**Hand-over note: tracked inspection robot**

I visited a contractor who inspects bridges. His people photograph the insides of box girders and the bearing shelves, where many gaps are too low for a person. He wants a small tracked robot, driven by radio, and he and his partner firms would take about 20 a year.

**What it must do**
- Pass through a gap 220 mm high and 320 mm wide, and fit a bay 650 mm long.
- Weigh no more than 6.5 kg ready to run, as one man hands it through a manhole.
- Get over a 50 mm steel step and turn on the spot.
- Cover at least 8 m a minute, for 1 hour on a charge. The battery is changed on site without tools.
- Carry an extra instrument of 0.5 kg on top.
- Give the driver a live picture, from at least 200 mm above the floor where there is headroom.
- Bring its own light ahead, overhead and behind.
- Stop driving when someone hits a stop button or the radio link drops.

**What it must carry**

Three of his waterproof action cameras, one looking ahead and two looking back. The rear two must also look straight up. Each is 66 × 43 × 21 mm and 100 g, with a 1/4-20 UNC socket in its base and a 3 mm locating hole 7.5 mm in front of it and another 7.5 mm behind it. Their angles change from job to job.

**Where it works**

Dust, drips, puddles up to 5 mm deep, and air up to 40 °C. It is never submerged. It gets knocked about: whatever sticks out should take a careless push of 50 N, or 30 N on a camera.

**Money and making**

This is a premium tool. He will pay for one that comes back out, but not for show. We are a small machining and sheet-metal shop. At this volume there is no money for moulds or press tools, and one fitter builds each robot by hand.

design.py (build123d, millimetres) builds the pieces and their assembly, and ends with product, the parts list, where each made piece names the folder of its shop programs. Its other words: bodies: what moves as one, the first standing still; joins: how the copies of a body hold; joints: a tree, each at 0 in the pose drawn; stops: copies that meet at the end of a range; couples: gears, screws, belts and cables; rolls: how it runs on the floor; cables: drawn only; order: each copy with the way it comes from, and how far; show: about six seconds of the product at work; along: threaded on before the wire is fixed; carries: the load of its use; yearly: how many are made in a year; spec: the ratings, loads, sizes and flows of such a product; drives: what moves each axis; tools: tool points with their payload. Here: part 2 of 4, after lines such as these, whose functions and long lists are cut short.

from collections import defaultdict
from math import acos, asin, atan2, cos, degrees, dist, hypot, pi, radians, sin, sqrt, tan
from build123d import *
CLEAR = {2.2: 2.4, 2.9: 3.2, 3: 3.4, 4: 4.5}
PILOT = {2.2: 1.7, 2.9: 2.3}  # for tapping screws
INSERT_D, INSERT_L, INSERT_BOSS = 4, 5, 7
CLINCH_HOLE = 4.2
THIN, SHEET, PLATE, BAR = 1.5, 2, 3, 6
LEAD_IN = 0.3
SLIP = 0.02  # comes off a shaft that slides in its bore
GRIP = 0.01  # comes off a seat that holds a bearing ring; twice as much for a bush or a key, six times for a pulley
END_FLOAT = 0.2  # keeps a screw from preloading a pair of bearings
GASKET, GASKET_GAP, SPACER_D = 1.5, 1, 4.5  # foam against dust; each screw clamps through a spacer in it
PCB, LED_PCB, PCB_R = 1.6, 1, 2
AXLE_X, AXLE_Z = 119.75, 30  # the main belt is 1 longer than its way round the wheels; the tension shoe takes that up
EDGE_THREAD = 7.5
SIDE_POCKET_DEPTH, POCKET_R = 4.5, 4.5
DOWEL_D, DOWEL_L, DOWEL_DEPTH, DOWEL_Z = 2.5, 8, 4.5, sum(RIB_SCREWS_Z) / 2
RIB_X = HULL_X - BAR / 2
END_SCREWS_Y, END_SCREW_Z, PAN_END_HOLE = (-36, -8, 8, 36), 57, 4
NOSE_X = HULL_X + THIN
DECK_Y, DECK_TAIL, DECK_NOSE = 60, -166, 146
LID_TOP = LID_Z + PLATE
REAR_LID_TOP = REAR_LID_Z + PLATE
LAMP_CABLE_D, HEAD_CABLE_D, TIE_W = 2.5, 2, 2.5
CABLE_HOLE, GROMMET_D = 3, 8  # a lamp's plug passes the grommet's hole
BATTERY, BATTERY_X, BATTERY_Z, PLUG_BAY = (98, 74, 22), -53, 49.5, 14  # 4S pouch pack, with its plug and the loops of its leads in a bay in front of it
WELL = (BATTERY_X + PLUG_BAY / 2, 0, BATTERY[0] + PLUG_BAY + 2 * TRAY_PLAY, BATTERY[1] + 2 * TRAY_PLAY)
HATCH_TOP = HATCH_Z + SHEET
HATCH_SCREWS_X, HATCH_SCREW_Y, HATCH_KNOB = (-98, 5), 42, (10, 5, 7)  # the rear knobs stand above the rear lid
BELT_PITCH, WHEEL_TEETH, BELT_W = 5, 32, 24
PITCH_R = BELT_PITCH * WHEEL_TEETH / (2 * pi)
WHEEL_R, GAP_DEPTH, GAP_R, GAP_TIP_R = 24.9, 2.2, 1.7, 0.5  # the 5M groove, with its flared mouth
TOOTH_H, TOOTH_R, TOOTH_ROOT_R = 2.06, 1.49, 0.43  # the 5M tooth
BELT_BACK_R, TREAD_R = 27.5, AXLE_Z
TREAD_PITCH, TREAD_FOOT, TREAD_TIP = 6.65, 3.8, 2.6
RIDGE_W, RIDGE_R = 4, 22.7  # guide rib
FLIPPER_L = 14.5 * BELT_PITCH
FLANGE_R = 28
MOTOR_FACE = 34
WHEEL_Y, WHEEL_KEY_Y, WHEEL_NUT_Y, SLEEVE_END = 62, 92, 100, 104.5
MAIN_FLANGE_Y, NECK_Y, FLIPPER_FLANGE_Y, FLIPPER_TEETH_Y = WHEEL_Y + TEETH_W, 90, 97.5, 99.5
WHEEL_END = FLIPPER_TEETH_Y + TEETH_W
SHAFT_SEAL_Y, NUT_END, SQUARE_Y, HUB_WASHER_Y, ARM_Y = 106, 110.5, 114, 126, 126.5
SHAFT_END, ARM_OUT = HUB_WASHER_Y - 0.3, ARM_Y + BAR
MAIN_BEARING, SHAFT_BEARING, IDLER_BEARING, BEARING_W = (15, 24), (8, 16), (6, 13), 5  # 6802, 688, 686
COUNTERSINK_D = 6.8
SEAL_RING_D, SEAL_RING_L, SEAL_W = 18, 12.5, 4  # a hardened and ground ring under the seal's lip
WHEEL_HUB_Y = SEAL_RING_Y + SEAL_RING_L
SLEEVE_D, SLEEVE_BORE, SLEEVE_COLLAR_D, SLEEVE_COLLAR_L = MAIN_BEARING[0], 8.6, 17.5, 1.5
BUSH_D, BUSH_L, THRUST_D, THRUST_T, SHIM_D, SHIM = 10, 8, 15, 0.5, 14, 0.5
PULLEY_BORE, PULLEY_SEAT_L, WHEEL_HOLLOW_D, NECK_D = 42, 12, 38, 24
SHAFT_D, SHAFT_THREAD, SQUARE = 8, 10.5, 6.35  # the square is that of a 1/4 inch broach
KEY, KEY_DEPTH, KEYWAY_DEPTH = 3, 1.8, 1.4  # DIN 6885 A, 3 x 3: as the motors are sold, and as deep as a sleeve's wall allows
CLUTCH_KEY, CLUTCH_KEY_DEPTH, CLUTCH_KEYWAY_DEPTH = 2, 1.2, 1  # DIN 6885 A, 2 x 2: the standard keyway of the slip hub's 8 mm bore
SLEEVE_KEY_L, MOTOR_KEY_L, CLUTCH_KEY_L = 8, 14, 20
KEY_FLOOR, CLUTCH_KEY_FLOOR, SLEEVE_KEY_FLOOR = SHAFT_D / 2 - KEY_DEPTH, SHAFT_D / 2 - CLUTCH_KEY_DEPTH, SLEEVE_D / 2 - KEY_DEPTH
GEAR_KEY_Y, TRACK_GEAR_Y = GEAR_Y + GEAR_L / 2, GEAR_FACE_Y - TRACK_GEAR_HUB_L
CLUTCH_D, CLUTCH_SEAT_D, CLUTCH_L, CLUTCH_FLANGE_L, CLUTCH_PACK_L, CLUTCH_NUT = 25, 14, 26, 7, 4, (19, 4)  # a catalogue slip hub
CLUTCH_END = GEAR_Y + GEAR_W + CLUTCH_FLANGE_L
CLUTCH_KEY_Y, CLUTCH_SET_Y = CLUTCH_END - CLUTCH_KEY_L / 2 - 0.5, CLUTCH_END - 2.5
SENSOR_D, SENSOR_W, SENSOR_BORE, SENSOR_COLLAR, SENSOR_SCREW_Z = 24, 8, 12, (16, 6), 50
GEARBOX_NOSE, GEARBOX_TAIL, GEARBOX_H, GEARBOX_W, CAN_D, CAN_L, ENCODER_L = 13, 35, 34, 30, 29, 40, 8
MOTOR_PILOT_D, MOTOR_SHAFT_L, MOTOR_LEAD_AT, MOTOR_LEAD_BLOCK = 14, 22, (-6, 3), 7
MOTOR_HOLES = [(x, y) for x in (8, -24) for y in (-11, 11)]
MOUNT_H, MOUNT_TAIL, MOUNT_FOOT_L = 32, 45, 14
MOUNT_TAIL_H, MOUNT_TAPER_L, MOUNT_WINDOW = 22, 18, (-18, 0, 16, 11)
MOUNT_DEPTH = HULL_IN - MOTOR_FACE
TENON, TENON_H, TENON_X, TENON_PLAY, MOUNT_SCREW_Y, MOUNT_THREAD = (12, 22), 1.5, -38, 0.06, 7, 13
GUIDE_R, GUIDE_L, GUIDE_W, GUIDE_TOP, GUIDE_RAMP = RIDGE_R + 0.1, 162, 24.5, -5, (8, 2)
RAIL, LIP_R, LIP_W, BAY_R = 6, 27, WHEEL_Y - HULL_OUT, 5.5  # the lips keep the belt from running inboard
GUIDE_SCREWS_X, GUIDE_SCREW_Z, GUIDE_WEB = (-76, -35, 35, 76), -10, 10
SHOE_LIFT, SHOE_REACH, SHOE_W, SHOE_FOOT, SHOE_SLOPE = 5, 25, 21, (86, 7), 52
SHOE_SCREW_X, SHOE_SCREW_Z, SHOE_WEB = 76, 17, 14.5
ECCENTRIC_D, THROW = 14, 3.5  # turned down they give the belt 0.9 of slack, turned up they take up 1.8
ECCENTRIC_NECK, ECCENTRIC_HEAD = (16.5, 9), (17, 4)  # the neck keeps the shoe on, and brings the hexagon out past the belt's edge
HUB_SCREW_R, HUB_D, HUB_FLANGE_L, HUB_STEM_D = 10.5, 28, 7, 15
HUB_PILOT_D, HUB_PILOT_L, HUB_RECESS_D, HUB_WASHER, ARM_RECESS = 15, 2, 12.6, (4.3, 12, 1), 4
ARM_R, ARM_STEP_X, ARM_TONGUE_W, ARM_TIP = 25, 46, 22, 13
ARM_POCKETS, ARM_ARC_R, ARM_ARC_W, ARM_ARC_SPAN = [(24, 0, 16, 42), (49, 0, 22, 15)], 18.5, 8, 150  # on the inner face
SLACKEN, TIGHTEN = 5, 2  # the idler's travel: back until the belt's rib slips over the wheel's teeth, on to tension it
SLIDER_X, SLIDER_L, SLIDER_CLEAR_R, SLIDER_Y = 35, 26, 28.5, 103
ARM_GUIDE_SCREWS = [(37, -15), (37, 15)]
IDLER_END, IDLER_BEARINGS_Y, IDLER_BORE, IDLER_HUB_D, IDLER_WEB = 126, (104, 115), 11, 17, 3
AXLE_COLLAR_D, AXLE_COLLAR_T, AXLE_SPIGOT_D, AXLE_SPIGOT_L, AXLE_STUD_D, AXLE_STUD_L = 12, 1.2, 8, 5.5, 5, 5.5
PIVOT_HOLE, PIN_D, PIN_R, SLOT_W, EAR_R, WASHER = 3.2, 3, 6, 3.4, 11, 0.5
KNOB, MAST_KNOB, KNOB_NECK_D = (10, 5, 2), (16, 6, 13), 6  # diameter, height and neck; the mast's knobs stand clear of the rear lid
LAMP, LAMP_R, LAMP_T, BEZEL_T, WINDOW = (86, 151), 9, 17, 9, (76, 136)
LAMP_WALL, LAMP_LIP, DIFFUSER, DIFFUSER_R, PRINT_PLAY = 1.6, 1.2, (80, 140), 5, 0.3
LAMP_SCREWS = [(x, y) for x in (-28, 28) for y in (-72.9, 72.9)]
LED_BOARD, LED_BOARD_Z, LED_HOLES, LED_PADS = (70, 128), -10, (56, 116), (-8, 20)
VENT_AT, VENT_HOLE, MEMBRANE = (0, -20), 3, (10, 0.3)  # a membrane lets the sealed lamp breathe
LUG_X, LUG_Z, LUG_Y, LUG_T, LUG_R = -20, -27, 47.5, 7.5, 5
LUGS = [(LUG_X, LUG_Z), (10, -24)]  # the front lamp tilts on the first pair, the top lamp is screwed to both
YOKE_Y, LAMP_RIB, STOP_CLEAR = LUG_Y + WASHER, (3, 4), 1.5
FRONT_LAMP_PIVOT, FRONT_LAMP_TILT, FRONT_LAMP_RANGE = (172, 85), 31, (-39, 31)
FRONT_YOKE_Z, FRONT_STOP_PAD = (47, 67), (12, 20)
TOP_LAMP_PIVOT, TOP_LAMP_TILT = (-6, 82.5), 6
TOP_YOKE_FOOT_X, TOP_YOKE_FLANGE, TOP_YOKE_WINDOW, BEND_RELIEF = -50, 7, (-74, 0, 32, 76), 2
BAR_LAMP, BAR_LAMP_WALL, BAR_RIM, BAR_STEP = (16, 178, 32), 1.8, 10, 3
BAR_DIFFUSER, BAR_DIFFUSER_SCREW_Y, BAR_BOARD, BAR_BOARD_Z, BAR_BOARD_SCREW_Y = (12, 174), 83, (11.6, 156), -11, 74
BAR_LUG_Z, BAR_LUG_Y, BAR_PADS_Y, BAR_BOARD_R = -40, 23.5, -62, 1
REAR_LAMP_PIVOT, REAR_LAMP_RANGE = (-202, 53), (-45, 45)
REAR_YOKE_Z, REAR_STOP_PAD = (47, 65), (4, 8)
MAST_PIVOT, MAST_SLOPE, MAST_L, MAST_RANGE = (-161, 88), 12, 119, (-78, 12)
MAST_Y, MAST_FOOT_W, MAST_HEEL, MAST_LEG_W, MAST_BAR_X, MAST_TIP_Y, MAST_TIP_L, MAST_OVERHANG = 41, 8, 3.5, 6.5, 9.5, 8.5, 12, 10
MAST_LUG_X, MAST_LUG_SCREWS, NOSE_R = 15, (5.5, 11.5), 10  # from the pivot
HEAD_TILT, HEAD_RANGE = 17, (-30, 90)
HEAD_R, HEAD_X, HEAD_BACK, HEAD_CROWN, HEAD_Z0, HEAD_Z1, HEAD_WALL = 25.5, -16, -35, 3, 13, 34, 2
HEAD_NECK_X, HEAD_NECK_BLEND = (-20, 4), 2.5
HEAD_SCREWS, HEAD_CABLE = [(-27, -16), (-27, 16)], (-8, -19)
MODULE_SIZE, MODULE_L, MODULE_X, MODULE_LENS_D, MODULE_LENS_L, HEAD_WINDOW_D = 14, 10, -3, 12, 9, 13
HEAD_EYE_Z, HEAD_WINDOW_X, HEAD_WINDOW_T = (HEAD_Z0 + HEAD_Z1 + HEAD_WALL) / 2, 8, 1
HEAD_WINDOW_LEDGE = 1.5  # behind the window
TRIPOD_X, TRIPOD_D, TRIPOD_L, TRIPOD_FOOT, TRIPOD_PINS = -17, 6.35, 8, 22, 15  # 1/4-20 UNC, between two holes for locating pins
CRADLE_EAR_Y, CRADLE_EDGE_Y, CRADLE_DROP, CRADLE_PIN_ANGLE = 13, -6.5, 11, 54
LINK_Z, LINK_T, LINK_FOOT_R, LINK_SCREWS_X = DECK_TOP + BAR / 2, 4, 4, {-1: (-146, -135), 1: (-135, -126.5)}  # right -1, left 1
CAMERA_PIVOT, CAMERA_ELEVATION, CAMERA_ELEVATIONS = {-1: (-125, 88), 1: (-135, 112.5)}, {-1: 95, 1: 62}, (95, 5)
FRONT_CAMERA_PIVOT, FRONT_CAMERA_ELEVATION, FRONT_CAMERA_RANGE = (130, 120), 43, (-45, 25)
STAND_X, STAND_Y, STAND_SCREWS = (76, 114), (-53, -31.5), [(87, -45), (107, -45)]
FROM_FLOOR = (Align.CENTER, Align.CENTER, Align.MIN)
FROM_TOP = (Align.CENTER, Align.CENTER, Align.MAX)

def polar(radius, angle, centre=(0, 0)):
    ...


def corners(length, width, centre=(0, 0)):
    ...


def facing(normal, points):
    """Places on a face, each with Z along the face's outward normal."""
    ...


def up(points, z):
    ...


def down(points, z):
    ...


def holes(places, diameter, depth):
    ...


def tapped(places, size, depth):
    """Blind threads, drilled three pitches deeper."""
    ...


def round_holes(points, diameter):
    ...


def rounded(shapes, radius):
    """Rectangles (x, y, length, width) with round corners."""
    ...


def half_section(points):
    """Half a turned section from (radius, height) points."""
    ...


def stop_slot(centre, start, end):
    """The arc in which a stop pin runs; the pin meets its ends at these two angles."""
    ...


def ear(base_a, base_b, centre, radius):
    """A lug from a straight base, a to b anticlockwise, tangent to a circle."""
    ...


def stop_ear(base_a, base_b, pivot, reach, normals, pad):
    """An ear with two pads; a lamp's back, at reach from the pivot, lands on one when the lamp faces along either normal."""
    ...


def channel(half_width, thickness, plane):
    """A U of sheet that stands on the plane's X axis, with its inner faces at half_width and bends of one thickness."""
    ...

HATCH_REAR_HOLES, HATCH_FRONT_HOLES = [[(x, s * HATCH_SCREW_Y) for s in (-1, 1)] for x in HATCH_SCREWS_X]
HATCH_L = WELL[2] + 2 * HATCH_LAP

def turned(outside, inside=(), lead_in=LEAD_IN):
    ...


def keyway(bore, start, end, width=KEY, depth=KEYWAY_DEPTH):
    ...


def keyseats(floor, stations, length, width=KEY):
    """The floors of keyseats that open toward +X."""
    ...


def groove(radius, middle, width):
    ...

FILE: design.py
WHEEL_SEATS_Y = (MAIN_FLANGE_Y - PULLEY_SEAT_L, FLIPPER_TEETH_Y + PULLEY_SEAT_L)
WHEEL_OUTSIDE = [(PULLEY_BORE, WHEEL_SEATS_Y[0], MAIN_FLANGE_Y), (2 * FLANGE_R, MAIN_FLANGE_Y, FLIPPER_TEETH_Y), (PULLEY_BORE, FLIPPER_TEETH_Y, WHEEL_SEATS_Y[1])]
WHEEL_INSIDE = [(WHEEL_HOLLOW_D, WHEEL_SEATS_Y[0], WHEEL_HUB_Y), (SLEEVE_D + GRIP, WHEEL_HUB_Y, WHEEL_NUT_Y), (WHEEL_HOLLOW_D, WHEEL_NUT_Y, WHEEL_SEATS_Y[1])]
WHEEL_NECK = ((NECK_Y + FLIPPER_FLANGE_Y) / 2, FLIPPER_FLANGE_Y - NECK_Y)


def make_track_wheel():
    """A pulley is pressed on each side of its two flanges."""
    with BuildPart() as part:
        revolve(turned(WHEEL_OUTSIDE, WHEEL_INSIDE), Axis.Z)
        revolve(groove(NECK_D / 2, *WHEEL_NECK), Axis.Z, mode=Mode.SUBTRACT)
        keyway(SLEEVE_D, WHEEL_HUB_Y, WHEEL_NUT_Y)
    return part.part


MOUNT_FOOT_X = MOUNT_FOOT_L - MOUNT_TAIL
MOUNT_TENON = (TENON_X, 0, TENON[0] - TENON_PLAY, TENON[1] - TENON_PLAY)
MOUNT_HOLES = [(TENON_X, j * MOUNT_SCREW_Y) for j in (-1, 1)]


def mount_outline():
    """It tapers from the motor's rear screws to the foot."""
    half = [(-MOUNT_TAIL, -MOUNT_TAIL_H / 2), (MOUNT_TAPER_L - MOUNT_TAIL, -MOUNT_H / 2), (GEARBOX_NOSE, -MOUNT_H / 2)]
    with BuildSketch() as sketch:
        Polygon(*half, *[(x, -y) for x, y in half[::-1]], align=None)
        fillet(sketch.vertices(), 2)
    return sketch.sketch


def make_motor_mount():
    with BuildPart() as part:
        extrude(mount_outline(), MOUNT_DEPTH)
        with Locations((MOUNT_FOOT_X, 0, PLATE)):
            Box(GEARBOX_NOSE + MOUNT_TAIL, MOUNT_H, MOUNT_DEPTH, align=(Align.MIN, Align.CENTER, Align.MIN), mode=Mode.SUBTRACT)
        with BuildSketch(Plane.XY.offset(MOUNT_DEPTH)):
            add(rounded([MOUNT_TENON], POCKET_R))
        extrude(amount=TENON_H)
        chamfer(part.edges().group_by(Axis.Z)[-1], LEAD_IN)
        extrude(rounded([MOUNT_WINDOW], POCKET_R), PLATE, mode=Mode.SUBTRACT)
        holes(up([(0, 0)], PLATE), MOTOR_PILOT_D, PLATE)
        with Locations(*up(MOTOR_HOLES, PLATE)):
            CounterSinkHole(CLEAR[3] / 2, COUNTERSINK_D / 2, depth=PLATE, counter_sink_angle=90)
        tapped(up(MOUNT_HOLES, MOUNT_DEPTH + TENON_H), 4, MOUNT_THREAD)
    return part.part


GUIDE_BAYS = [((a + b) / 2, 0, b - a - GUIDE_WEB, 2 * (GUIDE_R - RAIL)) for a, b in zip(GUIDE_SCREWS_X, GUIDE_SCREWS_X[1:])]
GUIDE_HOLES = [(x, GUIDE_SCREW_Z) for x in GUIDE_SCREWS_X]


def guide_outline(radius):
    x, (run, drop) = GUIDE_L / 2, GUIDE_RAMP
    half = [(x - run, -radius), (x, drop - radius), (x, GUIDE_TOP)]
    with BuildSketch() as sketch:
        Polygon(*half, *[(-a, b) for a, b in half[::-1]], align=None)
    return sketch.sketch


def make_track_guide():
    with BuildPart() as part:
        extrude(guide_outline(GUIDE_R), GUIDE_W)
        extrude(guide_outline(LIP_R), LIP_W)
        extrude(rounded(GUIDE_BAYS, BAY_R), GUIDE_W, mode=Mode.SUBTRACT)
        holes(up(GUIDE_HOLES, GUIDE_W), CLEAR[3], GUIDE_W)
    return part.part


SHOE_EYES = [(e * SHOE_SCREW_X + THROW, SHOE_SCREW_Z) for e in (-1, 1)]
SHOE_BAY = (THROW, SHOE_LIFT + GUIDE_R - RAIL - GUIDE_R / 2, 2 * (SHOE_SCREW_X - SHOE_WEB), GUIDE_R)
SHOE_EYE_D = ECCENTRIC_D + 0.1


def shoe_outline(radius):
    """Its top is curved like the wheels where the belt runs on and off."""
    foot, top = SHOE_FOOT, polar(2 * LIP_R, SHOE_SLOPE, SHOE_FOOT)
    with BuildSketch() as sketch:
        with Locations((0, SHOE_LIFT)):
            SlotCenterToCenter(2 * (AXLE_X - SHOE_REACH), 2 * radius)
        Polygon(foot, top, (-top[0], top[1]), (-foot[0], foot[1]), align=None, mode=Mode.INTERSECT)
    return sketch.sketch


def shoe_eyes():
    """One is a slot, so that each eccentric turns by itself."""
    with BuildSketch() as sketch:
        with Locations(SHOE_EYES[0]):
            SlotCenterToCenter(2 * THROW, SHOE_EYE_D)
        with Locations(SHOE_EYES[1]):
            Circle(SHOE_EYE_D / 2)
    return sketch.sketch


def make_tension_shoe():
    with BuildPart() as part:
        extrude(shoe_outline(GUIDE_R), SHOE_W)
        extrude(shoe_outline(LIP_R), LIP_W)
        extrude(rounded([SHOE_BAY], BAY_R), SHOE_W, mode=Mode.SUBTRACT)
        extrude(shoe_eyes(), SHOE_W, mode=Mode.SUBTRACT)
    return part.part


ECCENTRIC_L = SHOE_W + END_FLOAT
ECCENTRIC_HEAD_Y = ECCENTRIC_L + ECCENTRIC_NECK[1]
ECCENTRIC_END = ECCENTRIC_HEAD_Y + ECCENTRIC_HEAD[1]
ECCENTRIC_OUTSIDE = [(ECCENTRIC_D, 0, ECCENTRIC_L), (ECCENTRIC_NECK[0], ECCENTRIC_L, ECCENTRIC_HEAD_Y)]
ECCENTRIC_HOLE = up([(-THROW, 0)], ECCENTRIC_END)


def make_eccentric():
    """A ring spanner turns it about its screw, and holds it while the screw clamps it to the side plate."""
    with BuildPart() as part:
        for diameter, start, end in ECCENTRIC_OUTSIDE:
            with Locations((0, 0, start)):
                Cylinder(diameter / 2, end - start, align=FROM_FLOOR)
        chamfer(part.edges().group_by(Axis.Z)[0], LEAD_IN)
        with BuildSketch(Plane.XY.offset(ECCENTRIC_HEAD_Y)):
            RegularPolygon(ECCENTRIC_HEAD[0] / 2, 6, major_radius=False)
        extrude(amount=ECCENTRIC_HEAD[1])
        holes(ECCENTRIC_HOLE, CLEAR[4], ECCENTRIC_END)
    return part.part


# ================================================================ flippers
SHAFT_OUTSIDE = [(SHAFT_D - SLIP, -SHAFT_END, SHAFT_END)]
SHAFT_HOLES = up([(0, 0)], SHAFT_END) + down([(0, 0)], -SHAFT_END)
SQUARE_PLAY = 0.04  # comes off the shaft's ground flats
SHAFT_FLAT = (SQUARE - SQUARE_PLAY) / 2


def make_flipper_shaft():
    """Hardened and ground where bushes and seals run. Its ground square ends drive the hubs, which are clamped against the squares' shoulders."""
    with BuildPart() as part:
        revolve(turned(SHAFT_OUTSIDE), Axis.Z)
        for start in (-SHAFT_END, SQUARE_Y):
            with BuildSketch(Plane.XY.offset(start)):
                Circle(SHAFT_D)
                Rectangle(2 * SHAFT_FLAT, 2 * SHAFT_FLAT, mode=Mode.SUBTRACT)
            extrude(amount=SHAFT_END - SQUARE_Y, mode=Mode.SUBTRACT)
        extrude(keyseats(CLUTCH_KEY_FLOOR, [CLUTCH_KEY_Y], CLUTCH_KEY_L, CLUTCH_KEY), CLUTCH_KEY, mode=Mode.SUBTRACT)
        tapped(SHAFT_HOLES, 4, SHAFT_THREAD)
    return part.part


SHIM_Y = NUT_END + THRUST_T
HUB_START, HUB_END = SHIM_Y + SHIM + END_FLOAT / 2, ARM_Y + HUB_PILOT_L  # the shims are chosen to leave this float
HUB_OUTSIDE = [(HUB_STEM_D, HUB_START, ARM_Y - HUB_FLANGE_L), (HUB_D, ARM_Y - HUB_FLANGE_L, ARM_Y), (HUB_PILOT_D - SLIP, ARM_Y, HUB_END)]
HUB_INSIDE = [(SHAFT_D, HUB_START, SQUARE_Y), (SQUARE - 0.05, SQUARE_Y, HUB_WASHER_Y), (HUB_RECESS_D, HUB_WASHER_Y, HUB_END)]
HUB_HOLES = [polar(HUB_SCREW_R, angle) for angle in (0, 90, 180, 270)]


def make_flipper_hub():
    with BuildPart() as part:
        revolve(turned(HUB_OUTSIDE, HUB_INSIDE), Axis.Z)
        with Locations((0, 0, HUB_START)):
            Box(SQUARE, SQUARE, HUB_END - HUB_START, align=FROM_FLOOR, mode=Mode.SUBTRACT)
        holes(up(HUB_HOLES, ARM_Y), 3, HUB_FLANGE_L)
    return part.part


ARM_END = FLIPPER_L + ARM_TIP
ARM_DRAW_HOLE = facing((1, 0, 0), [(ARM_END, 0, BAR / 2)])


def arm_outline():
    with BuildSketch() as sketch:
        Circle(ARM_R)
        Rectangle(ARM_STEP_X, 2 * ARM_R, align=(Align.MIN, Align.CENTER))
        Rectangle(ARM_END, ARM_TONGUE_W, align=(Align.MIN, Align.CENTER))
        fillet(sketch.vertices().filter_by_position(Axis.X, 1, ARM_END), POCKET_R + 1)
    return sketch.sketch


def arm_slot():
    with BuildSketch() as sketch:
        with Locations((FLIPPER_L + (TIGHTEN - SLACKEN) / 2, 0)):
            SlotCenterToCenter(SLACKEN + TIGHTEN, AXLE_SPIGOT_D)
    return sketch.sketch


def arm_arc():
    """A lightening pocket behind the hub, where the arm carries nothing."""
    with BuildSketch() as sketch:
        SlotArc(Edge.make_circle(ARM_ARC_R, Plane.XY, 180 - ARM_ARC_SPAN / 2, 180 + ARM_ARC_SPAN / 2), ARM_ARC_W)
    return sketch.sketch


def make_flipper_arm():
    with BuildPart() as part:
        extrude(arm_outline(), BAR)
        extrude(rounded(ARM_POCKETS, POCKET_R) + arm_arc(), SIDE_POCKET_DEPTH, mode=Mode.SUBTRACT)
        extrude(arm_slot(), BAR, mode=Mode.SUBTRACT)
        holes(down([(0, 0)], 0), HUB_PILOT_D, ARM_RECESS)
        holes(up(HUB_HOLES, BAR), CLEAR[3], BAR)
        holes(up(ARM_GUIDE_SCREWS, BAR), CLEAR[2.9], BAR)
        holes(ARM_DRAW_HOLE, CLEAR[3], ARM_TIP)
    return part.part


SLIDER_W, SLIDER_PILOT_DEPTH = ARM_Y - SLIDER_Y, 12


def slider_outline():
    """The belt guide between a flipper's two wheels."""
    with BuildSketch() as sketch:
        with Locations((SLIDER_X, 0)):
            RectangleRounded(SLIDER_L, 2 * GUIDE_R, 2)
        round_holes([(0, 0), (FLIPPER_L - SLACKEN, 0)], 2 * SLIDER_CLEAR_R)
    return sketch.sketch


def make_flipper_guide():
    with BuildPart() as part:
        extrude(slider_outline(), -SLIDER_W)
        holes(up(ARM_GUIDE_SCREWS, 0), PILOT[2.9], SLIDER_PILOT_DEPTH)
    return part.part


IDLER_DISH_Y = IDLER_BEARINGS_Y[1] + BEARING_W
IDLER_OUTSIDE = [(IDLER_HUB_D, IDLER_BEARINGS_Y[0], IDLER_DISH_Y - IDLER_WEB), (PULLEY_BORE, IDLER_DISH_Y - IDLER_WEB, WHEEL_END), (2 * FLANGE_R, WHEEL_END, IDLER_END)]
IDLER_SEAT_D = IDLER_BEARING[1] - GRIP  # the axle also shuts both bearings in against their shoulders
IDLER_INSIDE = [(IDLER_SEAT_D, IDLER_BEARINGS_Y[0], IDLER_BEARINGS_Y[0] + BEARING_W), (IDLER_BORE, IDLER_BEARINGS_Y[0] + BEARING_W, IDLER_BEARINGS_Y[1]),
                (IDLER_SEAT_D, IDLER_BEARINGS_Y[1], IDLER_DISH_Y), (WHEEL_HOLLOW_D, IDLER_DISH_Y, IDLER_END)]


def make_idler_wheel():
    """A pulley is pressed on, up to its flange."""
    with BuildPart() as part:
        revolve(turned(IDLER_OUTSIDE, IDLER_INSIDE), Axis.Z)
    return part.part


AXLE_SHOULDER_Y, AXLE_STUD_Y = IDLER_DISH_Y + END_FLOAT, ARM_Y + AXLE_SPIGOT_L
AXLE_OUTSIDE = [(IDLER_BEARING[0] - SLIP / 2, IDLER_BEARINGS_Y[0], AXLE_SHOULDER_Y), (AXLE_SPIGOT_D, AXLE_SHOULDER_Y, ARM_Y - AXLE_COLLAR_T),
                (AXLE_COLLAR_D, ARM_Y - AXLE_COLLAR_T, ARM_Y), (AXLE_SPIGOT_D - 3 * SLIP, ARM_Y, AXLE_STUD_Y), (AXLE_STUD_D, AXLE_STUD_Y, AXLE_STUD_Y + AXLE_STUD_L)]
AXLE_RELIEF_D, AXLE_RELIEF_W = 3.8, 1.5
AXLE_DRAW_HOLE = facing((1, 0, 0), [(AXLE_SPIGOT_D / 2, 0, ARM_Y + BAR / 2)])


def make_idler_axle():
    with BuildPart() as part:
        revolve(turned(AXLE_OUTSIDE), Axis.Z)
        revolve(groove(AXLE_RELIEF_D / 2, AXLE_STUD_Y + AXLE_RELIEF_W / 2, AXLE_RELIEF_W), Axis.Z, mode=Mode.SUBTRACT)
        tapped(down([(0, 0)], IDLER_BEARINGS_Y[0]), 3, EDGE_THREAD)
        holes(AXLE_DRAW_HOLE, 3, AXLE_SPIGOT_D)
    return part.part


# ================================================================ lamps; Z is the way the light goes, the face at z = 0
LAMP_REBATE = (0, 0, DIFFUSER[0] + 2 * PRINT_PLAY, DIFFUSER[1] + 2 * PRINT_PLAY)
DIFFUSER_Z = -LAMP_LIP - SHEET
LAMP_FLOOR = LAMP_WALL - LAMP_T
BOSS_D = 6


def make_lamp_bezel():
    with BuildPart() as part:
        extrude(rounded([(0, 0, *LAMP)], LAMP_R), -BEZEL_T)
        fillet(part.edges().group_by(Axis.Z)[-1], 2)
        extrude(rounded([(0, 0, *WINDOW)], DIFFUSER_R), -BEZEL_T, mode=Mode.SUBTRACT)
        with BuildSketch(Plane.XY.offset(-LAMP_LIP)):
            add(rounded([LAMP_REBATE], DIFFUSER_R))
        extrude(amount=-BEZEL_T, mode=Mode.SUBTRACT)
        holes(down(LAMP_SCREWS, -BEZEL_T), PILOT[2.2], BEZEL_T - 2.5)
    return part.part


def make_lamp_shell():
    """The diffuser is bedded on its rim and the lead is potted in its hole, so the board lies in a sealed room."""
    with BuildPart() as part:
        with BuildSketch(Plane.XY.offset(-LAMP_T)):
            RectangleRounded(*LAMP, LAMP_R)
        extrude(amount=LAMP_T - BEZEL_T)
        chamfer(part.edges().group_by(Axis.Z)[0], 0.5)
        with BuildSketch(Plane.XY.offset(-BEZEL_T)):  # the rim locates the bezel and holds the diffuser
            RectangleRounded(*DIFFUSER, DIFFUSER_R)
        extrude(amount=BEZEL_T + DIFFUSER_Z)
        with BuildSketch(Plane.XY.offset(LAMP_FLOOR)):
            RectangleRounded(DIFFUSER[0] - 2 * LAMP_WALL, DIFFUSER[1] - 2 * LAMP_WALL, DIFFUSER_R - LAMP_WALL)
        extrude(amount=LAMP_T, mode=Mode.SUBTRACT)
        with Locations(*up(corners(*LED_HOLES), LAMP_FLOOR)):
            Cylinder(BOSS_D / 2, LED_BOARD_Z - LAMP_FLOOR, align=FROM_FLOOR)
        for s in (-1, 1):
            with Locations((0, s * (YOKE_Y + SHEET / 2), LAMP_FLOOR)):  # backs the wall where it meets the yoke's stops
                Box(DIFFUSER[0] - LAMP_WALL, *LAMP_RIB, align=FROM_FLOOR)
            with BuildSketch(Plane.XZ.offset(-s * LUG_Y)):
                for x, z in LUGS:
                    add(ear((x + 2 * LUG_R, -LAMP_T), (x - 2 * LUG_R, -LAMP_T), (x, z), LUG_R))
            extrude(amount=s * LUG_T)
            eyes = facing((0, s, 0), [(x, s * LUG_Y, z) for x, z in LUGS])
            holes(eyes, INSERT_D, INSERT_L)
            holes(eyes, CLEAR[3], LUG_T)
        holes(down([VENT_AT], -LAMP_T), VENT_HOLE, LAMP_WALL)
        holes(up(corners(*LED_HOLES), LED_BOARD_Z), PILOT[2.2], 6)
        holes(down(LAMP_SCREWS, -LAMP_T), CLEAR[2.2], LAMP_T - BEZEL_T)
        holes(down([LED_PADS], -LAMP_T), CABLE_HOLE, LAMP_WALL)
    return part.part


def make_diffuser():
    """Lightly frosted: the LEDs show through it as a grid of dots."""
    with BuildPart() as part:
        extrude(rounded([(0, 0, *DIFFUSER)], DIFFUSER_R), SHEET)
    return part.part


def make_led_board():
    with BuildPart() as part:
        with BuildSketch():
            RectangleRounded(*LED_BOARD, PCB_R)
            round_holes(corners(*LED_HOLES), CLEAR[2.2])
        extrude(amount=LED_PCB)
    return part.part


def make_front_yoke():
    """Its back lies on the hull's nose at x = 0."""
    pivot, bend = (FRONT_LAMP_PIVOT[0] - NOSE_X, FRONT_LAMP_PIVOT[1]), 2 * SHEET + 5
    low, high = FRONT_YOKE_Z
    with BuildPart() as part:
        extrude(channel(YOKE_Y, SHEET, Plane((0, 0, low), x_dir=(0, -1, 0), z_dir=(0, 0, 1))), 100)
        with BuildSketch(Plane.XZ):
            Polygon((0, low), (bend, low), (bend, high), (0, high), align=None)
            add(stop_ear((bend, high), (bend, low), pivot, -LUG_Z - LAMP_T, [90 - FRONT_LAMP_TILT + angle for angle in FRONT_LAMP_RANGE], FRONT_STOP_PAD))
        extrude(amount=DECK_Y, both=True, mode=Mode.INTERSECT)
        holes(facing((1, 0, 0), [(SHEET, y, END_SCREW_Z) for y in END_SCREWS_Y]), CLEAR[3], SHEET)
    return part.part


TOP_LAMP = Pos(TOP_LAMP_PIVOT[0], 0, TOP_LAMP_PIVOT[1]) * Rot(0, -TOP_LAMP_TILT, 0) * Rot(0, 0, 180) * Pos(-LUG_X, 0, -LUG_Z)
TOP_YOKE_HOLES = {s: facing((0, s, 0), [(Pos(0, 0, -HATCH_TOP) * TOP_LAMP * Pos(x, -s * (LUG_Y + THIN), z)).position for x, z in LUGS]) for s in (-1, 1)}


def make_top_yoke():
    """Its foot lies on the hatch at z = 0, under the two rear thumb screws; its arms reach forward to the top lamp's lugs."""
    heel, toe, tip = WELL[0] - HATCH_L / 2, TOP_YOKE_FOOT_X, TOP_LAMP_PIVOT[0] + LUG_R
    low, high = (TOP_LAMP_PIVOT[1] - HATCH_TOP + s * LUG_R for s in (-1, 1))
    bend, relief = 2 * THIN, 2.5 * THIN
    with BuildPart() as part:
        extrude(channel(LUG_Y, THIN, Plane.YZ.offset(heel)), toe - heel)
        split(bisect_by=Plane.XY.offset(bend), keep=Keep.BOTTOM)
        for s in (-1, 1):
            with BuildSketch(Plane.XZ.offset(-s * LUG_Y)) as arm:
                Polygon((heel, bend), (toe, bend), (toe, relief), (toe + BEND_RELIEF, relief), (toe + 2 * BEND_RELIEF, low), (tip, low), (tip, high), (toe, high),
                        (HATCH_SCREWS_X[0] + HATCH_KNOB[0], TOP_YOKE_FLANGE), (heel, TOP_YOKE_FLANGE), align=None)
                fillet(arm.vertices().group_by(Axis.X)[-1], 3)
            extrude(amount=-s * THIN)
            holes(TOP_YOKE_HOLES[s], CLEAR[3], THIN)
        extrude(rounded([TOP_YOKE_WINDOW], POCKET_R), THIN, mode=Mode.SUBTRACT)
        holes(up(HATCH_REAR_HOLES, THIN), CLEAR[3], THIN)
    return part.part


BAR_DIFFUSER_HOLES, BAR_BOARD_HOLES = [[(0, s * y) for s in (-1, 1)] for y in (BAR_DIFFUSER_SCREW_Y, BAR_BOARD_SCREW_Y)]


def make_rear_lamp_shell():
    height, width, depth = BAR_LAMP
    room, floor = BAR_DIFFUSER[0] + 2 * PRINT_PLAY, BAR_LAMP_WALL - depth
    with BuildPart() as part:
        extrude(rounded([(0, 0, height, width)], 2), -BAR_RIM)
        extrude(rounded([(0, 0, height, width - 2 * BAR_STEP)], 2), -depth)
        extrude(rounded([(0, 0, room, BAR_DIFFUSER[1] + 2 * PRINT_PLAY)], 1), -SHEET, mode=Mode.SUBTRACT)
        extrude(rounded([(0, 0, room, BAR_BOARD[1] + 2)], 1), BAR_BOARD_Z, mode=Mode.SUBTRACT)
        extrude(rounded([(0, 0, room, 2 * BAR_BOARD_SCREW_Y - BOSS_D)], 1), floor, mode=Mode.SUBTRACT)
        for s in (-1, 1):
            with BuildSketch(Plane.XZ.offset(-s * BAR_LUG_Y)):
                add(ear((height / 2 - 1, -depth), (1 - height / 2, -depth), (0, BAR_LUG_Z), LUG_R))
            extrude(amount=s * LUG_T)
            eye = facing((0, s, 0), [(0, s * BAR_LUG_Y, BAR_LUG_Z)])
            holes(eye, INSERT_D, INSERT_L)
            holes(eye, CLEAR[3], LUG_T)
        holes(up(BAR_DIFFUSER_HOLES, -SHEET), PILOT[2.2], 6)
        holes(up(BAR_BOARD_HOLES, BAR_BOARD_Z), PILOT[2.2], 6)
        holes(down([(0, BAR_PADS_Y)], -depth), CABLE_HOLE, BAR_LAMP_WALL)
    return part.part


def make_rear_diffuser():
    with BuildPart() as part:
        with BuildSketch():
            RectangleRounded(*BAR_DIFFUSER, 1)
            round_holes(BAR_DIFFUSER_HOLES, CLEAR[2.2])
        extrude(amount=SHEET)
    return part.part


def make_rear_led_board():
    with BuildPart() as part:
        with BuildSketch():
            RectangleRounded(*BAR_BOARD, BAR_BOARD_R)
            round_holes(BAR_BOARD_HOLES, CLEAR[2.2])
        extrude(amount=PCB)
    return part.part


REAR_YOKE_SCREWS_Y = END_SCREWS_Y[1:3]

def make_rear_yoke():
    """Its back lies on the hull's tail at x = 0."""
    pivot, bend, (low, high) = (REAR_LAMP_PIVOT[0] + NOSE_X, REAR_LAMP_PIVOT[1]), 2 * PLATE + 8, REAR_YOKE_Z
    with BuildPart() as part:
        extrude(channel(BAR_LUG_Y + WASHER, PLATE, Plane((0, 0, 0), x_dir=(0, 1, 0), z_dir=(0, 0, 1))), 100)
        with BuildSketch(Plane.XZ):
            Polygon((-bend, low), (0, low), (0, high), (-bend, high), align=None)
            add(stop_ear((-bend, low), (-bend, high), pivot, -BAR_LUG_Z - BAR_LAMP[2], [180 + angle for angle in REAR_LAMP_RANGE], REAR_STOP_PAD))
        extrude(amount=DECK_Y, both=True, mode=Mode.INTERSECT)
        holes(facing((-1, 0, 0), [(-PLATE, y, END_SCREW_Z) for y in REAR_YOKE_SCREWS_Y]), CLEAR[3], PLATE)
    return part.part


# ================================================================ mast and head
MAST_TIP_OUT, MAST_KNEE = MAST_TIP_Y + MAST_LEG_W, MAST_L - MAST_TIP_L
MAST_TAPER = degrees(atan2(MAST_Y - MAST_TIP_OUT, MAST_KNEE - MAST_BAR_X))
MAST_FOOT_HOLES, MAST_FOOT_PINS, MAST_TIP_HOLES, MAST_TIP_PINS = [
    [place for s in (-1, 1) for place in facing((0, s, 0), [(x, s * y, 0)])]
    for x, y in ((0, MAST_Y), (PIN_R, MAST_Y), (MAST_L, MAST_TIP_OUT), (MAST_L + PIN_R, MAST_TIP_OUT))]


def leg_y(x):
    """The middle of a mast leg at this distance from the pivot."""
    return MAST_Y - MAST_LEG_W / 2 - (x - MAST_BAR_X) * tan(radians(MAST_TAPER))


def make_mast():
    """An A-frame along X from its pivot."""
    knee, tip, foot = MAST_KNEE, MAST_L + MAST_OVERHANG, MAST_Y - MAST_FOOT_W
    bar = MAST_BAR_X + MAST_LEG_W
    half = [(MAST_BAR_X, foot), (-MAST_HEEL, foot), (-MAST_HEEL, MAST_Y), (MAST_BAR_X, MAST_Y), (knee, MAST_TIP_OUT), (tip, MAST_TIP_OUT),
            (tip, MAST_TIP_Y), (knee, MAST_TIP_Y), (bar, leg_y(bar) - MAST_LEG_W / 2)]
    with BuildPart() as part:
        with BuildSketch() as outline:
            Polygon(*half[::-1], *[(x, -y) for x, y in half], align=None)
            fillet(outline.vertices(), 1.5)
        extrude(amount=BAR / 2, both=True)
        holes(MAST_FOOT_HOLES, 3, MAST_FOOT_W)
        holes(MAST_FOOT_PINS, PIN_D, MAST_FOOT_W)
        holes(MAST_TIP_HOLES, PIVOT_HOLE, MAST_LEG_W)
        holes(MAST_TIP_PINS, PIN_D, MAST_LEG_W)
    return part.part


MAST_LUG_FOOT = REAR_LID_TOP - MAST_PIVOT[1]
MAST_LUG_FOOT_HOLES = facing((0, -1, 0), [(x, MAST_LUG_FOOT, 0) for x in MAST_LUG_SCREWS])
MAST_LUG_THREAD = 6


def mast_lug_outline():
    with BuildSketch() as sketch:
        Polygon((-NOSE_R, MAST_LUG_FOOT), (MAST_LUG_X, MAST_LUG_FOOT), (MAST_LUG_X, NOSE_R), (-NOSE_R, NOSE_R), align=None)
        fillet(sketch.vertices().group_by(Axis.Y)[-1], NOSE_R)
    return sketch.sketch


def mast_lug_slot():
    return stop_slot((0, 0), *(180 - MAST_SLOPE + angle for angle in MAST_RANGE))


def make_mast_lug():
    with BuildPart() as part:
        with BuildSketch():
            add(mast_lug_outline())
            round_holes([(0, 0)], PIVOT_HOLE)
            add(mast_lug_slot(), mode=Mode.SUBTRACT)
        extrude(amount=BAR / 2, both=True)
        tapped(MAST_LUG_FOOT_HOLES, 3, MAST_LUG_THREAD)
    return part.part


def head_outline(inset=0):
    """A round nose, parallel flanks and a crowned back."""
    r, back = HEAD_R - inset, HEAD_BACK + inset
    with BuildSketch() as sketch:
        with BuildLine():
            ThreePointArc((HEAD_X, -r), (HEAD_X + r, 0), (HEAD_X, r))
            Line((HEAD_X, r), (back, r))
            ThreePointArc((back, r), (back - HEAD_CROWN, 0), (back, -r))
            Line((back, -r), (HEAD_X, -r))
        make_face()
        fillet(sketch.vertices().group_by(Axis.X)[0], 4 - inset)
    return sketch.sketch


HEAD_FLOOR, HEAD_NECK_Y = HEAD_Z0 + HEAD_WALL, MAST_TIP_Y - WASHER
HEAD_PIN_ANGLE = 180 - MAST_SLOPE + HEAD_TILT
MODULE_FLOOR, HEAD_CEILING = HEAD_EYE_Z - MODULE_SIZE / 2, HEAD_EYE_Z + MODULE_SIZE / 2 + GASKET_GAP


def make_head_shell():
    """About the head's pivot, with X toward its nose."""
    seat = (MODULE_X - MODULE_L / 2, 0, MODULE_L + PRINT_PLAY, MODULE_SIZE + PRINT_PLAY)
    with BuildPart() as part:
        with BuildSketch(Plane.XY.offset(HEAD_Z0)):
            add(head_outline())
        extrude(amount=HEAD_Z1 - HEAD_Z0)
        fillet(part.edges().group_by(Axis.Z)[0], 1.5)
        with BuildSketch(Plane.XY.offset(HEAD_FLOOR)):
            add(head_outline(HEAD_WALL))
        extrude(amount=HEAD_Z1, mode=Mode.SUBTRACT)
        with BuildSketch(Plane.XZ):
            add(ear((HEAD_NECK_X[1], HEAD_Z0), (HEAD_NECK_X[0], HEAD_Z0), (0, 0), NOSE_R))
            round_holes([(0, 0)], CLEAR[3])
            add(stop_slot((0, 0), *(HEAD_PIN_ANGLE - angle for angle in HEAD_RANGE[::-1])), mode=Mode.SUBTRACT)
        extrude(amount=HEAD_NECK_Y, both=True)
        root = part.faces().filter_by(Plane.XY).sort_by(Axis.Z)[0].inner_wires().edges()
        fillet(root.sort_by(Axis.X)[:-1], HEAD_NECK_BLEND)  # flanks and back
        holes([place for s in (-1, 1) for place in facing((0, s, 0), [(0, s * HEAD_NECK_Y, 0)])], INSERT_D, INSERT_L)
        with Locations((*seat[:2], HEAD_FLOOR)):  # the camera module's seat
            Box(seat[2] + 2 * HEAD_WALL, seat[3] + 2 * HEAD_WALL, MODULE_FLOOR + 0.8 - HEAD_FLOOR, align=FROM_FLOOR)
        with Locations((*seat[:2], MODULE_FLOOR)):
            Box(*seat[2:], MODULE_SIZE, align=FROM_FLOOR, mode=Mode.SUBTRACT)
        with Locations((HEAD_WINDOW_X - HEAD_WINDOW_LEDGE / 2, 0, HEAD_FLOOR)):  # backs the window's seat, and ends under the lid's spigot
            Box(HEAD_WINDOW_LEDGE, HEAD_WINDOW_D + HEAD_WALL, HEAD_CEILING - PRINT_PLAY - HEAD_FLOOR, align=FROM_FLOOR)
        nose = facing((1, 0, 0), [(HEAD_X + HEAD_R, 0, HEAD_EYE_Z)])
        holes(nose, HEAD_WINDOW_D + PRINT_PLAY, HEAD_X + HEAD_R - HEAD_WINDOW_X)
        holes(nose, HEAD_WINDOW_D - 3, 2 * HEAD_WALL)
        holes(up(HEAD_SCREWS, HEAD_FLOOR), CLEAR[2.2], HEAD_WALL)
        holes(up([HEAD_CABLE], HEAD_FLOOR), CABLE_HOLE, HEAD_WALL)
    return part.part


def make_head_lid():
    with BuildPart() as part:
        with BuildSketch(Plane.XY.offset(HEAD_Z1)):
            add(head_outline())
        extrude(amount=HEAD_WALL)
        chamfer(part.edges().group_by(Axis.Z)[-1], 0.5)
        with BuildSketch(Plane.XY.offset(HEAD_Z1)):
            add(head_outline(HEAD_WALL + PRINT_PLAY))
        extrude(amount=HEAD_CEILING - HEAD_Z1)
        with Locations(*up(HEAD_SCREWS, HEAD_Z1)):
            Cylinder(BOSS_D / 2, HEAD_Z1 - HEAD_FLOOR, align=FROM_TOP)
        holes(down(HEAD_SCREWS, HEAD_FLOOR), PILOT[2.2], 9)
    return part.part


def make_head_pad():
    """Under the head's lid, it holds the camera module down."""
    with BuildPart() as part:
        extrude(rounded([(0, 0, MODULE_L, MODULE_SIZE)], 1), -GASKET)
    return part.part


def make_head_window():
    with BuildPart() as part:
        Cylinder(HEAD_WINDOW_D / 2, HEAD_WINDOW_T, align=FROM_FLOOR)
    return part.part


# ================================================================ camera mounts
CRADLE_PIN = polar(PIN_R, 270 - CRADLE_PIN_ANGLE, (0, -CRADLE_DROP))
CRADLE_HOLE, CRADLE_PIN_HOLE = facing((0, 1, 0), [(0, CRADLE_EAR_Y, -CRADLE_DROP), (CRADLE_PIN[0], CRADLE_EAR_Y, CRADLE_PIN[1])])
CRADLE_LOCATORS, TRIPOD_HOLE = [(e * TRIPOD_PINS / 2, 0) for e in (-1, 1)], 6.6


def make_camera_cradle():
    """The camera stands on z = 0, its socket at the origin; two pins keep it from turning."""
    with BuildPart() as part:
        extrude(channel(CRADLE_EAR_Y - PLATE, PLATE, Plane((0, 0, 0), x_dir=(0, -1, 0), z_dir=(1, 0, 0))), EAR_R, both=True)
        split(bisect_by=Plane.ZX.offset(CRADLE_EDGE_Y))
        with BuildSketch(Plane.XZ):
            Rectangle(2 * EAR_R, CRADLE_DROP, align=(Align.CENTER, Align.MAX))
            with Locations((0, -CRADLE_DROP)):
                Circle(EAR_R)
        extrude(amount=DECK_Y, both=True, mode=Mode.INTERSECT)
        holes(up([(0, 0)], 0), TRIPOD_HOLE, PLATE)
        holes([*up(CRADLE_LOCATORS, 0), CRADLE_PIN_HOLE], PIN_D, PLATE)
        holes([CRADLE_HOLE], 3, PLATE)
    return part.part


LINK_SLOT = [270 - CRADLE_PIN_ANGLE - elevation for elevation in CAMERA_ELEVATIONS]
LINK_HOLES = {s: [(x, LINK_Z) for x in LINK_SCREWS_X[s]] for s in (-1, 1)}


def camera_ear(side):
    """A plate from two screws in the rear frame to a camera's pivot; X and Y are the robot's x and z."""
    pivot, (rear, front) = CAMERA_PIVOT[side], LINK_HOLES[side]
    middle = ((rear[0] + front[0]) / 2, LINK_Z)
    lean = degrees(atan2(pivot[1] - middle[1], pivot[0] - middle[0]))
    with BuildPart() as part:
        with BuildSketch():
            with Locations(middle):
                SlotCenterToCenter(front[0] - rear[0], 2 * LINK_FOOT_R)
            add(ear(polar(LINK_FOOT_R - 0.5, lean + 90, rear), polar(LINK_FOOT_R - 0.5, lean - 90, front), pivot, EAR_R))
            round_holes([rear, front, pivot], PIVOT_HOLE)
            add(stop_slot(pivot, *LINK_SLOT), mode=Mode.SUBTRACT)
        extrude(amount=LINK_T / 2, both=True)
    return part.part


def make_camera_link():
    """It holds the left camera inboard, over the rear lid."""
    return camera_ear(1)


def make_camera_bracket():
    """It holds the right camera over the main track, inboard of the flipper's sweep."""
    return camera_ear(-1)


STAND_PIVOT = (FRONT_CAMERA_PIVOT[0], FRONT_CAMERA_PIVOT[1] - LID_TOP)
STAND_SLOT = [FRONT_CAMERA_ELEVATION + 270 - CRADLE_PIN_ANGLE + angle for angle in FRONT_CAMERA_RANGE]


def make_camera_stand():
    """Its foot lies on the lid at z = 0."""
    pivot, bend, (rear, front) = STAND_PIVOT, 2 * PLATE + 1, STAND_X
    width = STAND_Y[1] - PLATE - STAND_Y[0]
    with BuildPart() as part:
        extrude(channel(width, PLATE, Plane((rear, STAND_Y[0], 0), x_dir=(0, 1, 0), z_dir=(1, 0, 0))), front - rear)
        split(bisect_by=Plane.ZX.offset(STAND_Y[0]))
        split(bisect_by=Plane.XY.offset(bend), keep=Keep.BOTTOM)
        with BuildSketch(Plane.XZ.offset(-STAND_Y[1])):
            Polygon((rear, bend), (front, bend), (rear, 2 * bend), align=None)
            add(ear((rear, 2 * bend), (front, bend), pivot, EAR_R))
            round_holes([pivot], PIVOT_HOLE)
            add(stop_slot(pivot, *STAND_SLOT), mode=Mode.SUBTRACT)
        extrude(amount=PLATE)
        holes(up(STAND_SCREWS, PLATE), CLEAR[3], PLATE)
    return part.part


# ================================================================ bought parts
MAIN_BELT = [(0, 0), (SHOE_REACH, SHOE_LIFT), (2 * AXLE_X - SHOE_REACH, SHOE_LIFT), (2 * AXLE_X, 0)]  # the centres that a belt wraps, clockwise
FLIPPER_BELT = [(0, 0), (FLIPPER_L, 0)]


def belt_length(centres):
    return sum(map(dist, centres, centres[1:] + centres[:1])) + 2 * pi * PITCH_R


def along_belt(centres, distance):
    """The place on the line through the centres, Y outward, at this distance along a belt's pitch line."""
    distance %= belt_length(centres)
    for a, b, c in zip(centres, centres[1:] + centres[:1], centres[2:] + centres[:2]):
        heading, onward = (degrees(atan2(q[1] - p[1], q[0] - p[0])) for p, q in ((a, b), (b, c)))
        run, wrap = dist(a, b), PITCH_R * radians((heading - onward) % 360)
        if distance <= run + wrap:
            return Pos(*polar(min(distance, run), heading, a)) * Rot(0, 0, heading - degrees(max(0, distance - run) / PITCH_R))
        distance -= run + wrap


def spaced(centres, pitch, start=0):
    """Distances of teeth or tread ribs, evenly round a belt."""
    count = round(belt_length(centres) / pitch)
    return [(k + start) * belt_length(centres) / count for k in range(count)]


def in_mesh(centres, wheel):
    """The place of the pulley at this centre, with a groove under each tooth."""
    return next(place for place in (along_belt(centres, at) for at in spaced(centres, BELT_PITCH)) if (place.position - Vector(wheel)).length < 1e-6)


def band(centres, radius):
    with BuildSketch() as sketch:
        if len(centres) == 2:
            SlotCenterPoint((centres[1][0] / 2, 0), centres[1], 2 * radius)
        else:
            Polygon(*centres[::-1], align=None)
            offset(amount=radius)
    return sketch.sketch


def toothed_face(centres):
    """The inside of a belt: round teeth with their root fillets."""
    centre, root, reach = WHEEL_R - TOOTH_H + TOOTH_R, WHEEL_R - TOOTH_ROOT_R, TOOTH_R + TOOTH_ROOT_R
    flank = degrees(asin((root - centre) / reach))
    fillet_centre = polar(reach, flank, (0, centre))
    half = [polar(TOOTH_R, flank, (0, centre)), polar(TOOTH_ROOT_R, 135, fillet_centre), (fillet_centre[0], WHEEL_R)]
    tooth = [(-x, y) for x, y in half[::-1]] + [(0, WHEEL_R - TOOTH_H)] + half
    teeth = [[(along_belt(centres, at + x) * Pos(0, y)).position for x, y in tooth] for at in spaced(centres, BELT_PITCH)]
    with BuildSketch() as sketch:
        with BuildLine():
            add([Edge.make_three_point_arc(*points[k:k + 3]) for points in teeth for k in (0, 2, 4)])
            add([Edge.make_line(a[-1], b[0]) for a, b in zip(teeth, teeth[1:] + teeth[:1])])
        make_face()
    return sketch.sketch


def belt(centres):
    """The main belt's pin joint lies within its teeth"""
    root = BELT_BACK_R - 0.2
    with BuildPart() as part:
        with BuildSketch():
            add(band(centres, BELT_BACK_R))
            with Locations(*[along_belt(centres, at) for at in spaced(centres, TREAD_PITCH, 0.5)]):
                Polygon((-TREAD_FOOT / 2, root), (TREAD_FOOT / 2, root), (TREAD_TIP / 2, TREAD_R), (-TREAD_TIP / 2, TREAD_R), align=None)
            add(toothed_face(centres), mode=Mode.SUBTRACT)
        extrude(amount=BELT_W / 2, both=True)
        with BuildSketch():
            add(band(centres, WHEEL_R + 1))
            add(band(centres, RIDGE_R), mode=Mode.SUBTRACT)
        extrude(amount=RIDGE_W / 2, both=True)
    return part.part


MOTOR_LEAD_X, MOTOR_LEAD_L = -GEARBOX_TAIL - CAN_L - ENCODER_L * 3 / 4, ENCODER_L / 2


def make_gearmotor():
    with BuildPart() as part:
        extrude(rounded([((GEARBOX_NOSE - GEARBOX_TAIL) / 2, 0, GEARBOX_NOSE + GEARBOX_TAIL, GEARBOX_H)], 3), -GEARBOX_W)
        Cylinder((MOTOR_PILOT_D - 2 * SLIP) / 2, 2, align=FROM_FLOOR)
        with Locations(*facing((-1, 0, 0), [(-GEARBOX_TAIL, 0, -GEARBOX_W / 2)])):
            Cylinder(CAN_D / 2, CAN_L, align=FROM_FLOOR)
            Cylinder(CAN_D / 2 - 1, CAN_L + ENCODER_L, align=FROM_FLOOR)
        with Locations((MOTOR_LEAD_X, MOTOR_LEAD_AT[0], -GEARBOX_W / 2)):  # the lead leaves this block
            Box(MOTOR_LEAD_L, MOTOR_LEAD_BLOCK, GEARBOX_W / 2 + MOTOR_LEAD_AT[1] + MOTOR_LEAD_BLOCK / 2, align=FROM_FLOOR)
        holes(up([(0, 0)], 2), SHAFT_D, GEARBOX_W - 2)
        holes(up(MOTOR_HOLES, 0), 3, EDGE_THREAD)
    return part.part


def make_motor_shaft():
    with BuildPart() as part:
        revolve(turned([(SHAFT_D - SLIP, 4 - GEARBOX_W, MOTOR_SHAFT_L)]), Axis.Z)
        with Locations((KEY_FLOOR, 0, GEAR_KEY_Y - MOTOR_FACE)):  # the key comes with the motor
            add(key(MOTOR_KEY_L))
    return part.part


def ring(bore, outside, width):
    with BuildPart() as part:
        Cylinder(outside / 2, width, align=FROM_FLOOR)
        Hole(bore / 2)
    return part.part


def make_vent_membrane():
    with BuildPart() as part:
        Cylinder(MEMBRANE[0] / 2, MEMBRANE[1], align=FROM_FLOOR)
    return part.part


def inner_ring(size):
    return ring(size[0], size[0] + 0.32 * (size[1] - size[0]), BEARING_W)


def outer_ring(size):
    with BuildPart() as part:
        add(ring(size[0] + 0.38 * (size[1] - size[0]), size[1], BEARING_W))
        chamfer(part.edges().filter_by(GeomType.CIRCLE).sort_by(SortBy.RADIUS)[-2:], LEAD_IN)
    return part.part


def lip_seal(shaft, bore, width):
    """As sold: its lip is 0.4 under the shaft, its rubber rim 0.2 over the bore. Its open side is at z = 0."""
    lip, rim, wall, web = (shaft - 0.4) / 2, (bore + 0.2) / 2, (bore - shaft) / 6, 0.75 * width
    with BuildPart() as part:
        revolve(half_section([(rim, 0), (rim, width), (lip + 0.6 * wall, width), (lip, width / 3), (lip + wall, width / 6), (lip + 1.4 * wall, web),
                              (rim - wall, web), (rim - wall, 0)]), Axis.Z)
    return part.part


def make_seal_ring():
    with BuildPart() as part:
        revolve(turned([(SEAL_RING_D, 0, SEAL_RING_L)], [(SLEEVE_D, 0, SEAL_RING_L)]), Axis.Z)
    return part.part


def key(length, size=KEY):
    """It stands on x = 0."""
    with BuildPart() as part:
        with BuildSketch(Plane((0, 0, 0), x_dir=(0, 0, 1), z_dir=(1, 0, 0))):
            SlotOverall(length, size)
        extrude(amount=size)
    return part.part


def make_slip_hub():
    """Its flange carries one of the two friction linings."""
    start, flange = CLUTCH_END - CLUTCH_L, CLUTCH_END - CLUTCH_FLANGE_L
    with BuildPart() as part:
        revolve(turned([(CLUTCH_SEAT_D - SLIP, start, flange), (CLUTCH_D, flange, CLUTCH_END)], [(SHAFT_D, start, CLUTCH_END)]), Axis.Z)
        keyway(SHAFT_D, start, CLUTCH_END, CLUTCH_KEY, CLUTCH_KEYWAY_DEPTH)
        holes(facing((1, 0, 0), [(CLUTCH_D / 2, 0, CLUTCH_SET_Y)]), 3, CLUTCH_D / 2)
    return part.part


def make_slip_hub_nut():
    """Lining, pressure plate, disc springs and setting nut, as they stand when set"""
    with BuildPart() as part:
        add(nut(CLUTCH_SEAT_D, CLUTCH_NUT[0], CLUTCH_PACK_L + CLUTCH_NUT[1]))
        add(ring(CLUTCH_SEAT_D, CLUTCH_D, CLUTCH_PACK_L))
    return part.part


SENSOR_REACH, SENSOR_RISE = RIB_X - BAR / 2 - AXLE_X, SENSOR_SCREW_Z - AXLE_Z
SENSOR_HOLE = facing((-1, 0, 0), [(SENSOR_REACH - SHEET, SENSOR_RISE, 0)])
SENSOR_SET_Z = (SENSOR_W + SENSOR_COLLAR[1]) / 2 + END_FLOAT


def make_angle_sensor():
    """It rides on the flipper shaft; its arm is screwed to the cross rib."""
    with BuildPart() as part:
        with BuildSketch():
            Circle(SENSOR_D / 2)
            Rectangle(SENSOR_REACH, BAR, align=Align.MIN)
            with Locations((SENSOR_REACH - SHEET, 0)):
                Rectangle(SHEET, SENSOR_RISE + SENSOR_W / 2, align=Align.MIN)
            Circle(SENSOR_BORE / 2, mode=Mode.SUBTRACT)
        extrude(amount=SENSOR_W / 2, both=True)
        holes(SENSOR_HOLE, CLEAR[3], SHEET)
    return part.part


def make_angle_sensor_rotor():
    (collar, length), start = SENSOR_COLLAR, SENSOR_W / 2 + END_FLOAT
    with BuildPart() as part:
        revolve(turned([(SENSOR_BORE - 0.1, -SENSOR_W / 2, start), (collar, start, start + length)], [(SHAFT_D, -SENSOR_W / 2, start + length)]), Axis.Z)
        holes(facing((1, 0, 0), [(collar / 2, 0, SENSOR_SET_Z)]), 4, collar / 2)
    return part.part


def screw(kind, d, length):
    """Button, cap, countersunk, tapping or set screw with its socket; the shank points down from z = 0."""
    r, tip = d / 2, 0.12 * d
    shank = [(0, -length), (r - tip, -length), (r, tip - length)]
    outline, top = {
        "ISO7380": (shank + [(r, 0), (0.95 * d, 0), (0.95 * d, 0.08 * d), (0.86 * d, 0.22 * d), (0.65 * d, 0.42 * d), (0.4 * d, 0.55 * d)], 0.55 * d),
        "ISO4762": (shank + [(r, 0), (0.915 * d, 0), (0.915 * d, 0.9 * d), (0.83 * d, d)], d),
        "ISO10642": (shank + [(r, -0.62 * d), (1.12 * d, 0)], 0),
        "ISO4026": (shank + [(r, 0)], 0),
        "TAPPING": ([(0, -length), (0.1 * d, -length), (r, 0.8 * d - length), (r, 0), (0.95 * d, 0), (0.95 * d, 0.48 * d), (0.62 * d, 0.83 * d)], 0.83 * d)}[kind]
    with BuildPart() as part:
        revolve(half_section(outline + [(0, top)]), Axis.Z)
        with BuildSketch(Plane.XY.offset(top)):
            RegularPolygon(d / 4 if kind == "ISO4026" else d / 3, 6, major_radius=False)
        extrude(amount=-0.4 * d, mode=Mode.SUBTRACT)
    return part.part


def thumb_screw(length, knob=KNOB):
    diameter, height, neck = knob
    with BuildPart() as part:
        revolve(turned([(3, -length, 0), (KNOB_NECK_D, 0, neck), (diameter, neck, neck + height)]), Axis.Z)
        with Locations((0, 0, neck)), PolarLocations(diameter / 2 + 0.3, 12):
            Cylinder(0.8, height, align=FROM_FLOOR, mode=Mode.SUBTRACT)
    return part.part


def make_tripod_screw():
    with BuildPart() as part:
        revolve(turned([(TRIPOD_D, -TRIPOD_L, 0), (12, 0, 2.5)]), Axis.Z)
        with Locations((0, 0, 1.3)):
            Box(12, 1.5, 2, align=FROM_FLOOR, mode=Mode.SUBTRACT)
    return part.part


def cable_tie(width, thickness, cable):
    """Round a bar that runs along X, and the cable that lies on its -Z face."""
    height = thickness + cable
    with BuildPart() as part:
        with BuildSketch(Plane.YZ):
            with Locations((0, -cable / 2)):
                RectangleRounded(width + 2, height + 2, 1)
                Rectangle(width, height, mode=Mode.SUBTRACT)
        extrude(amount=TIE_W / 2, both=True)
    return part.part


def cable_stop(cable):
    """A tie drawn tight round a cable inside a wall; it takes the pull."""
    with BuildPart() as part:
        Cylinder(cable / 2 + 1, TIE_W, align=FROM_FLOOR)
        with Locations((0, cable / 2 + 2, 0)):
            Box(3.5, 3, TIE_W, align=FROM_FLOOR)
        Hole(cable / 2)
    return part.part


def nut(d, across, height):
    with BuildPart() as part:
        with BuildSketch():
            RegularPolygon(across / 2, 6, major_radius=False)
            Circle(d / 2, mode=Mode.SUBTRACT)
        extrude(amount=height)
    return part.part


def make_lock_nut():
    with BuildPart() as part:
        add(nut(3, 5.5, 2.4))
        revolve(half_section([(1.5, 2.4), (2.6, 2.4), (2.6, 3.5), (2.2, 4), (1.5, 4)]), Axis.Z)
    return part.part


def make_flange_nut():
    with BuildPart() as part:
        add(nut(5, 8, 5))
        revolve(half_section([(2.5, 0), (5.9, 0), (5.9, 1), (4, 1.8), (2.5, 1.8)]), Axis.Z)
    return part.part


def make_clinch_nut():
    with BuildPart() as part:
        revolve(half_section([(1.5, -0.9), (CLINCH_HOLE / 2, -0.9), (CLINCH_HOLE / 2, 0), (3.15, 0), (3.15, 1.5), (1.5, 1.5)]), Axis.Z)
    return part.part


def make_insert():
    with BuildPart() as part:
        revolve(turned([(INSERT_D, -INSERT_L, 0)], [(3, -INSERT_L, 0)], lead_in=0), Axis.Z)
    return part.part


def make_dowel():
    with BuildPart() as part:
        revolve(turned([(DOWEL_D, 0, DOWEL_L)], lead_in=DOWEL_D / 10), Axis.Z)
    return part.part


def spring_pin(length):
    with BuildPart() as part:
        revolve(turned([(PIN_D, 0, length)]), Axis.Z)
        Hole(PIN_D / 2 - 0.6)
    return part.part


def grommet(cable, wall):
    bore, waist, lip = cable / 2, GROMMET_D / 2, GROMMET_D / 2 + 1
    with BuildPart() as part:
        revolve(half_section([(bore, -1), (lip, -1), (lip, 0), (waist, 0), (waist, wall), (lip, wall), (lip, wall + 1), (bore, wall + 1)]), Axis.Z)
    return part.part


def make_battery():
    with BuildPart() as part:
        Box(*BATTERY, align=FROM_FLOOR)
        fillet(part.edges(), 3)
    return part.part
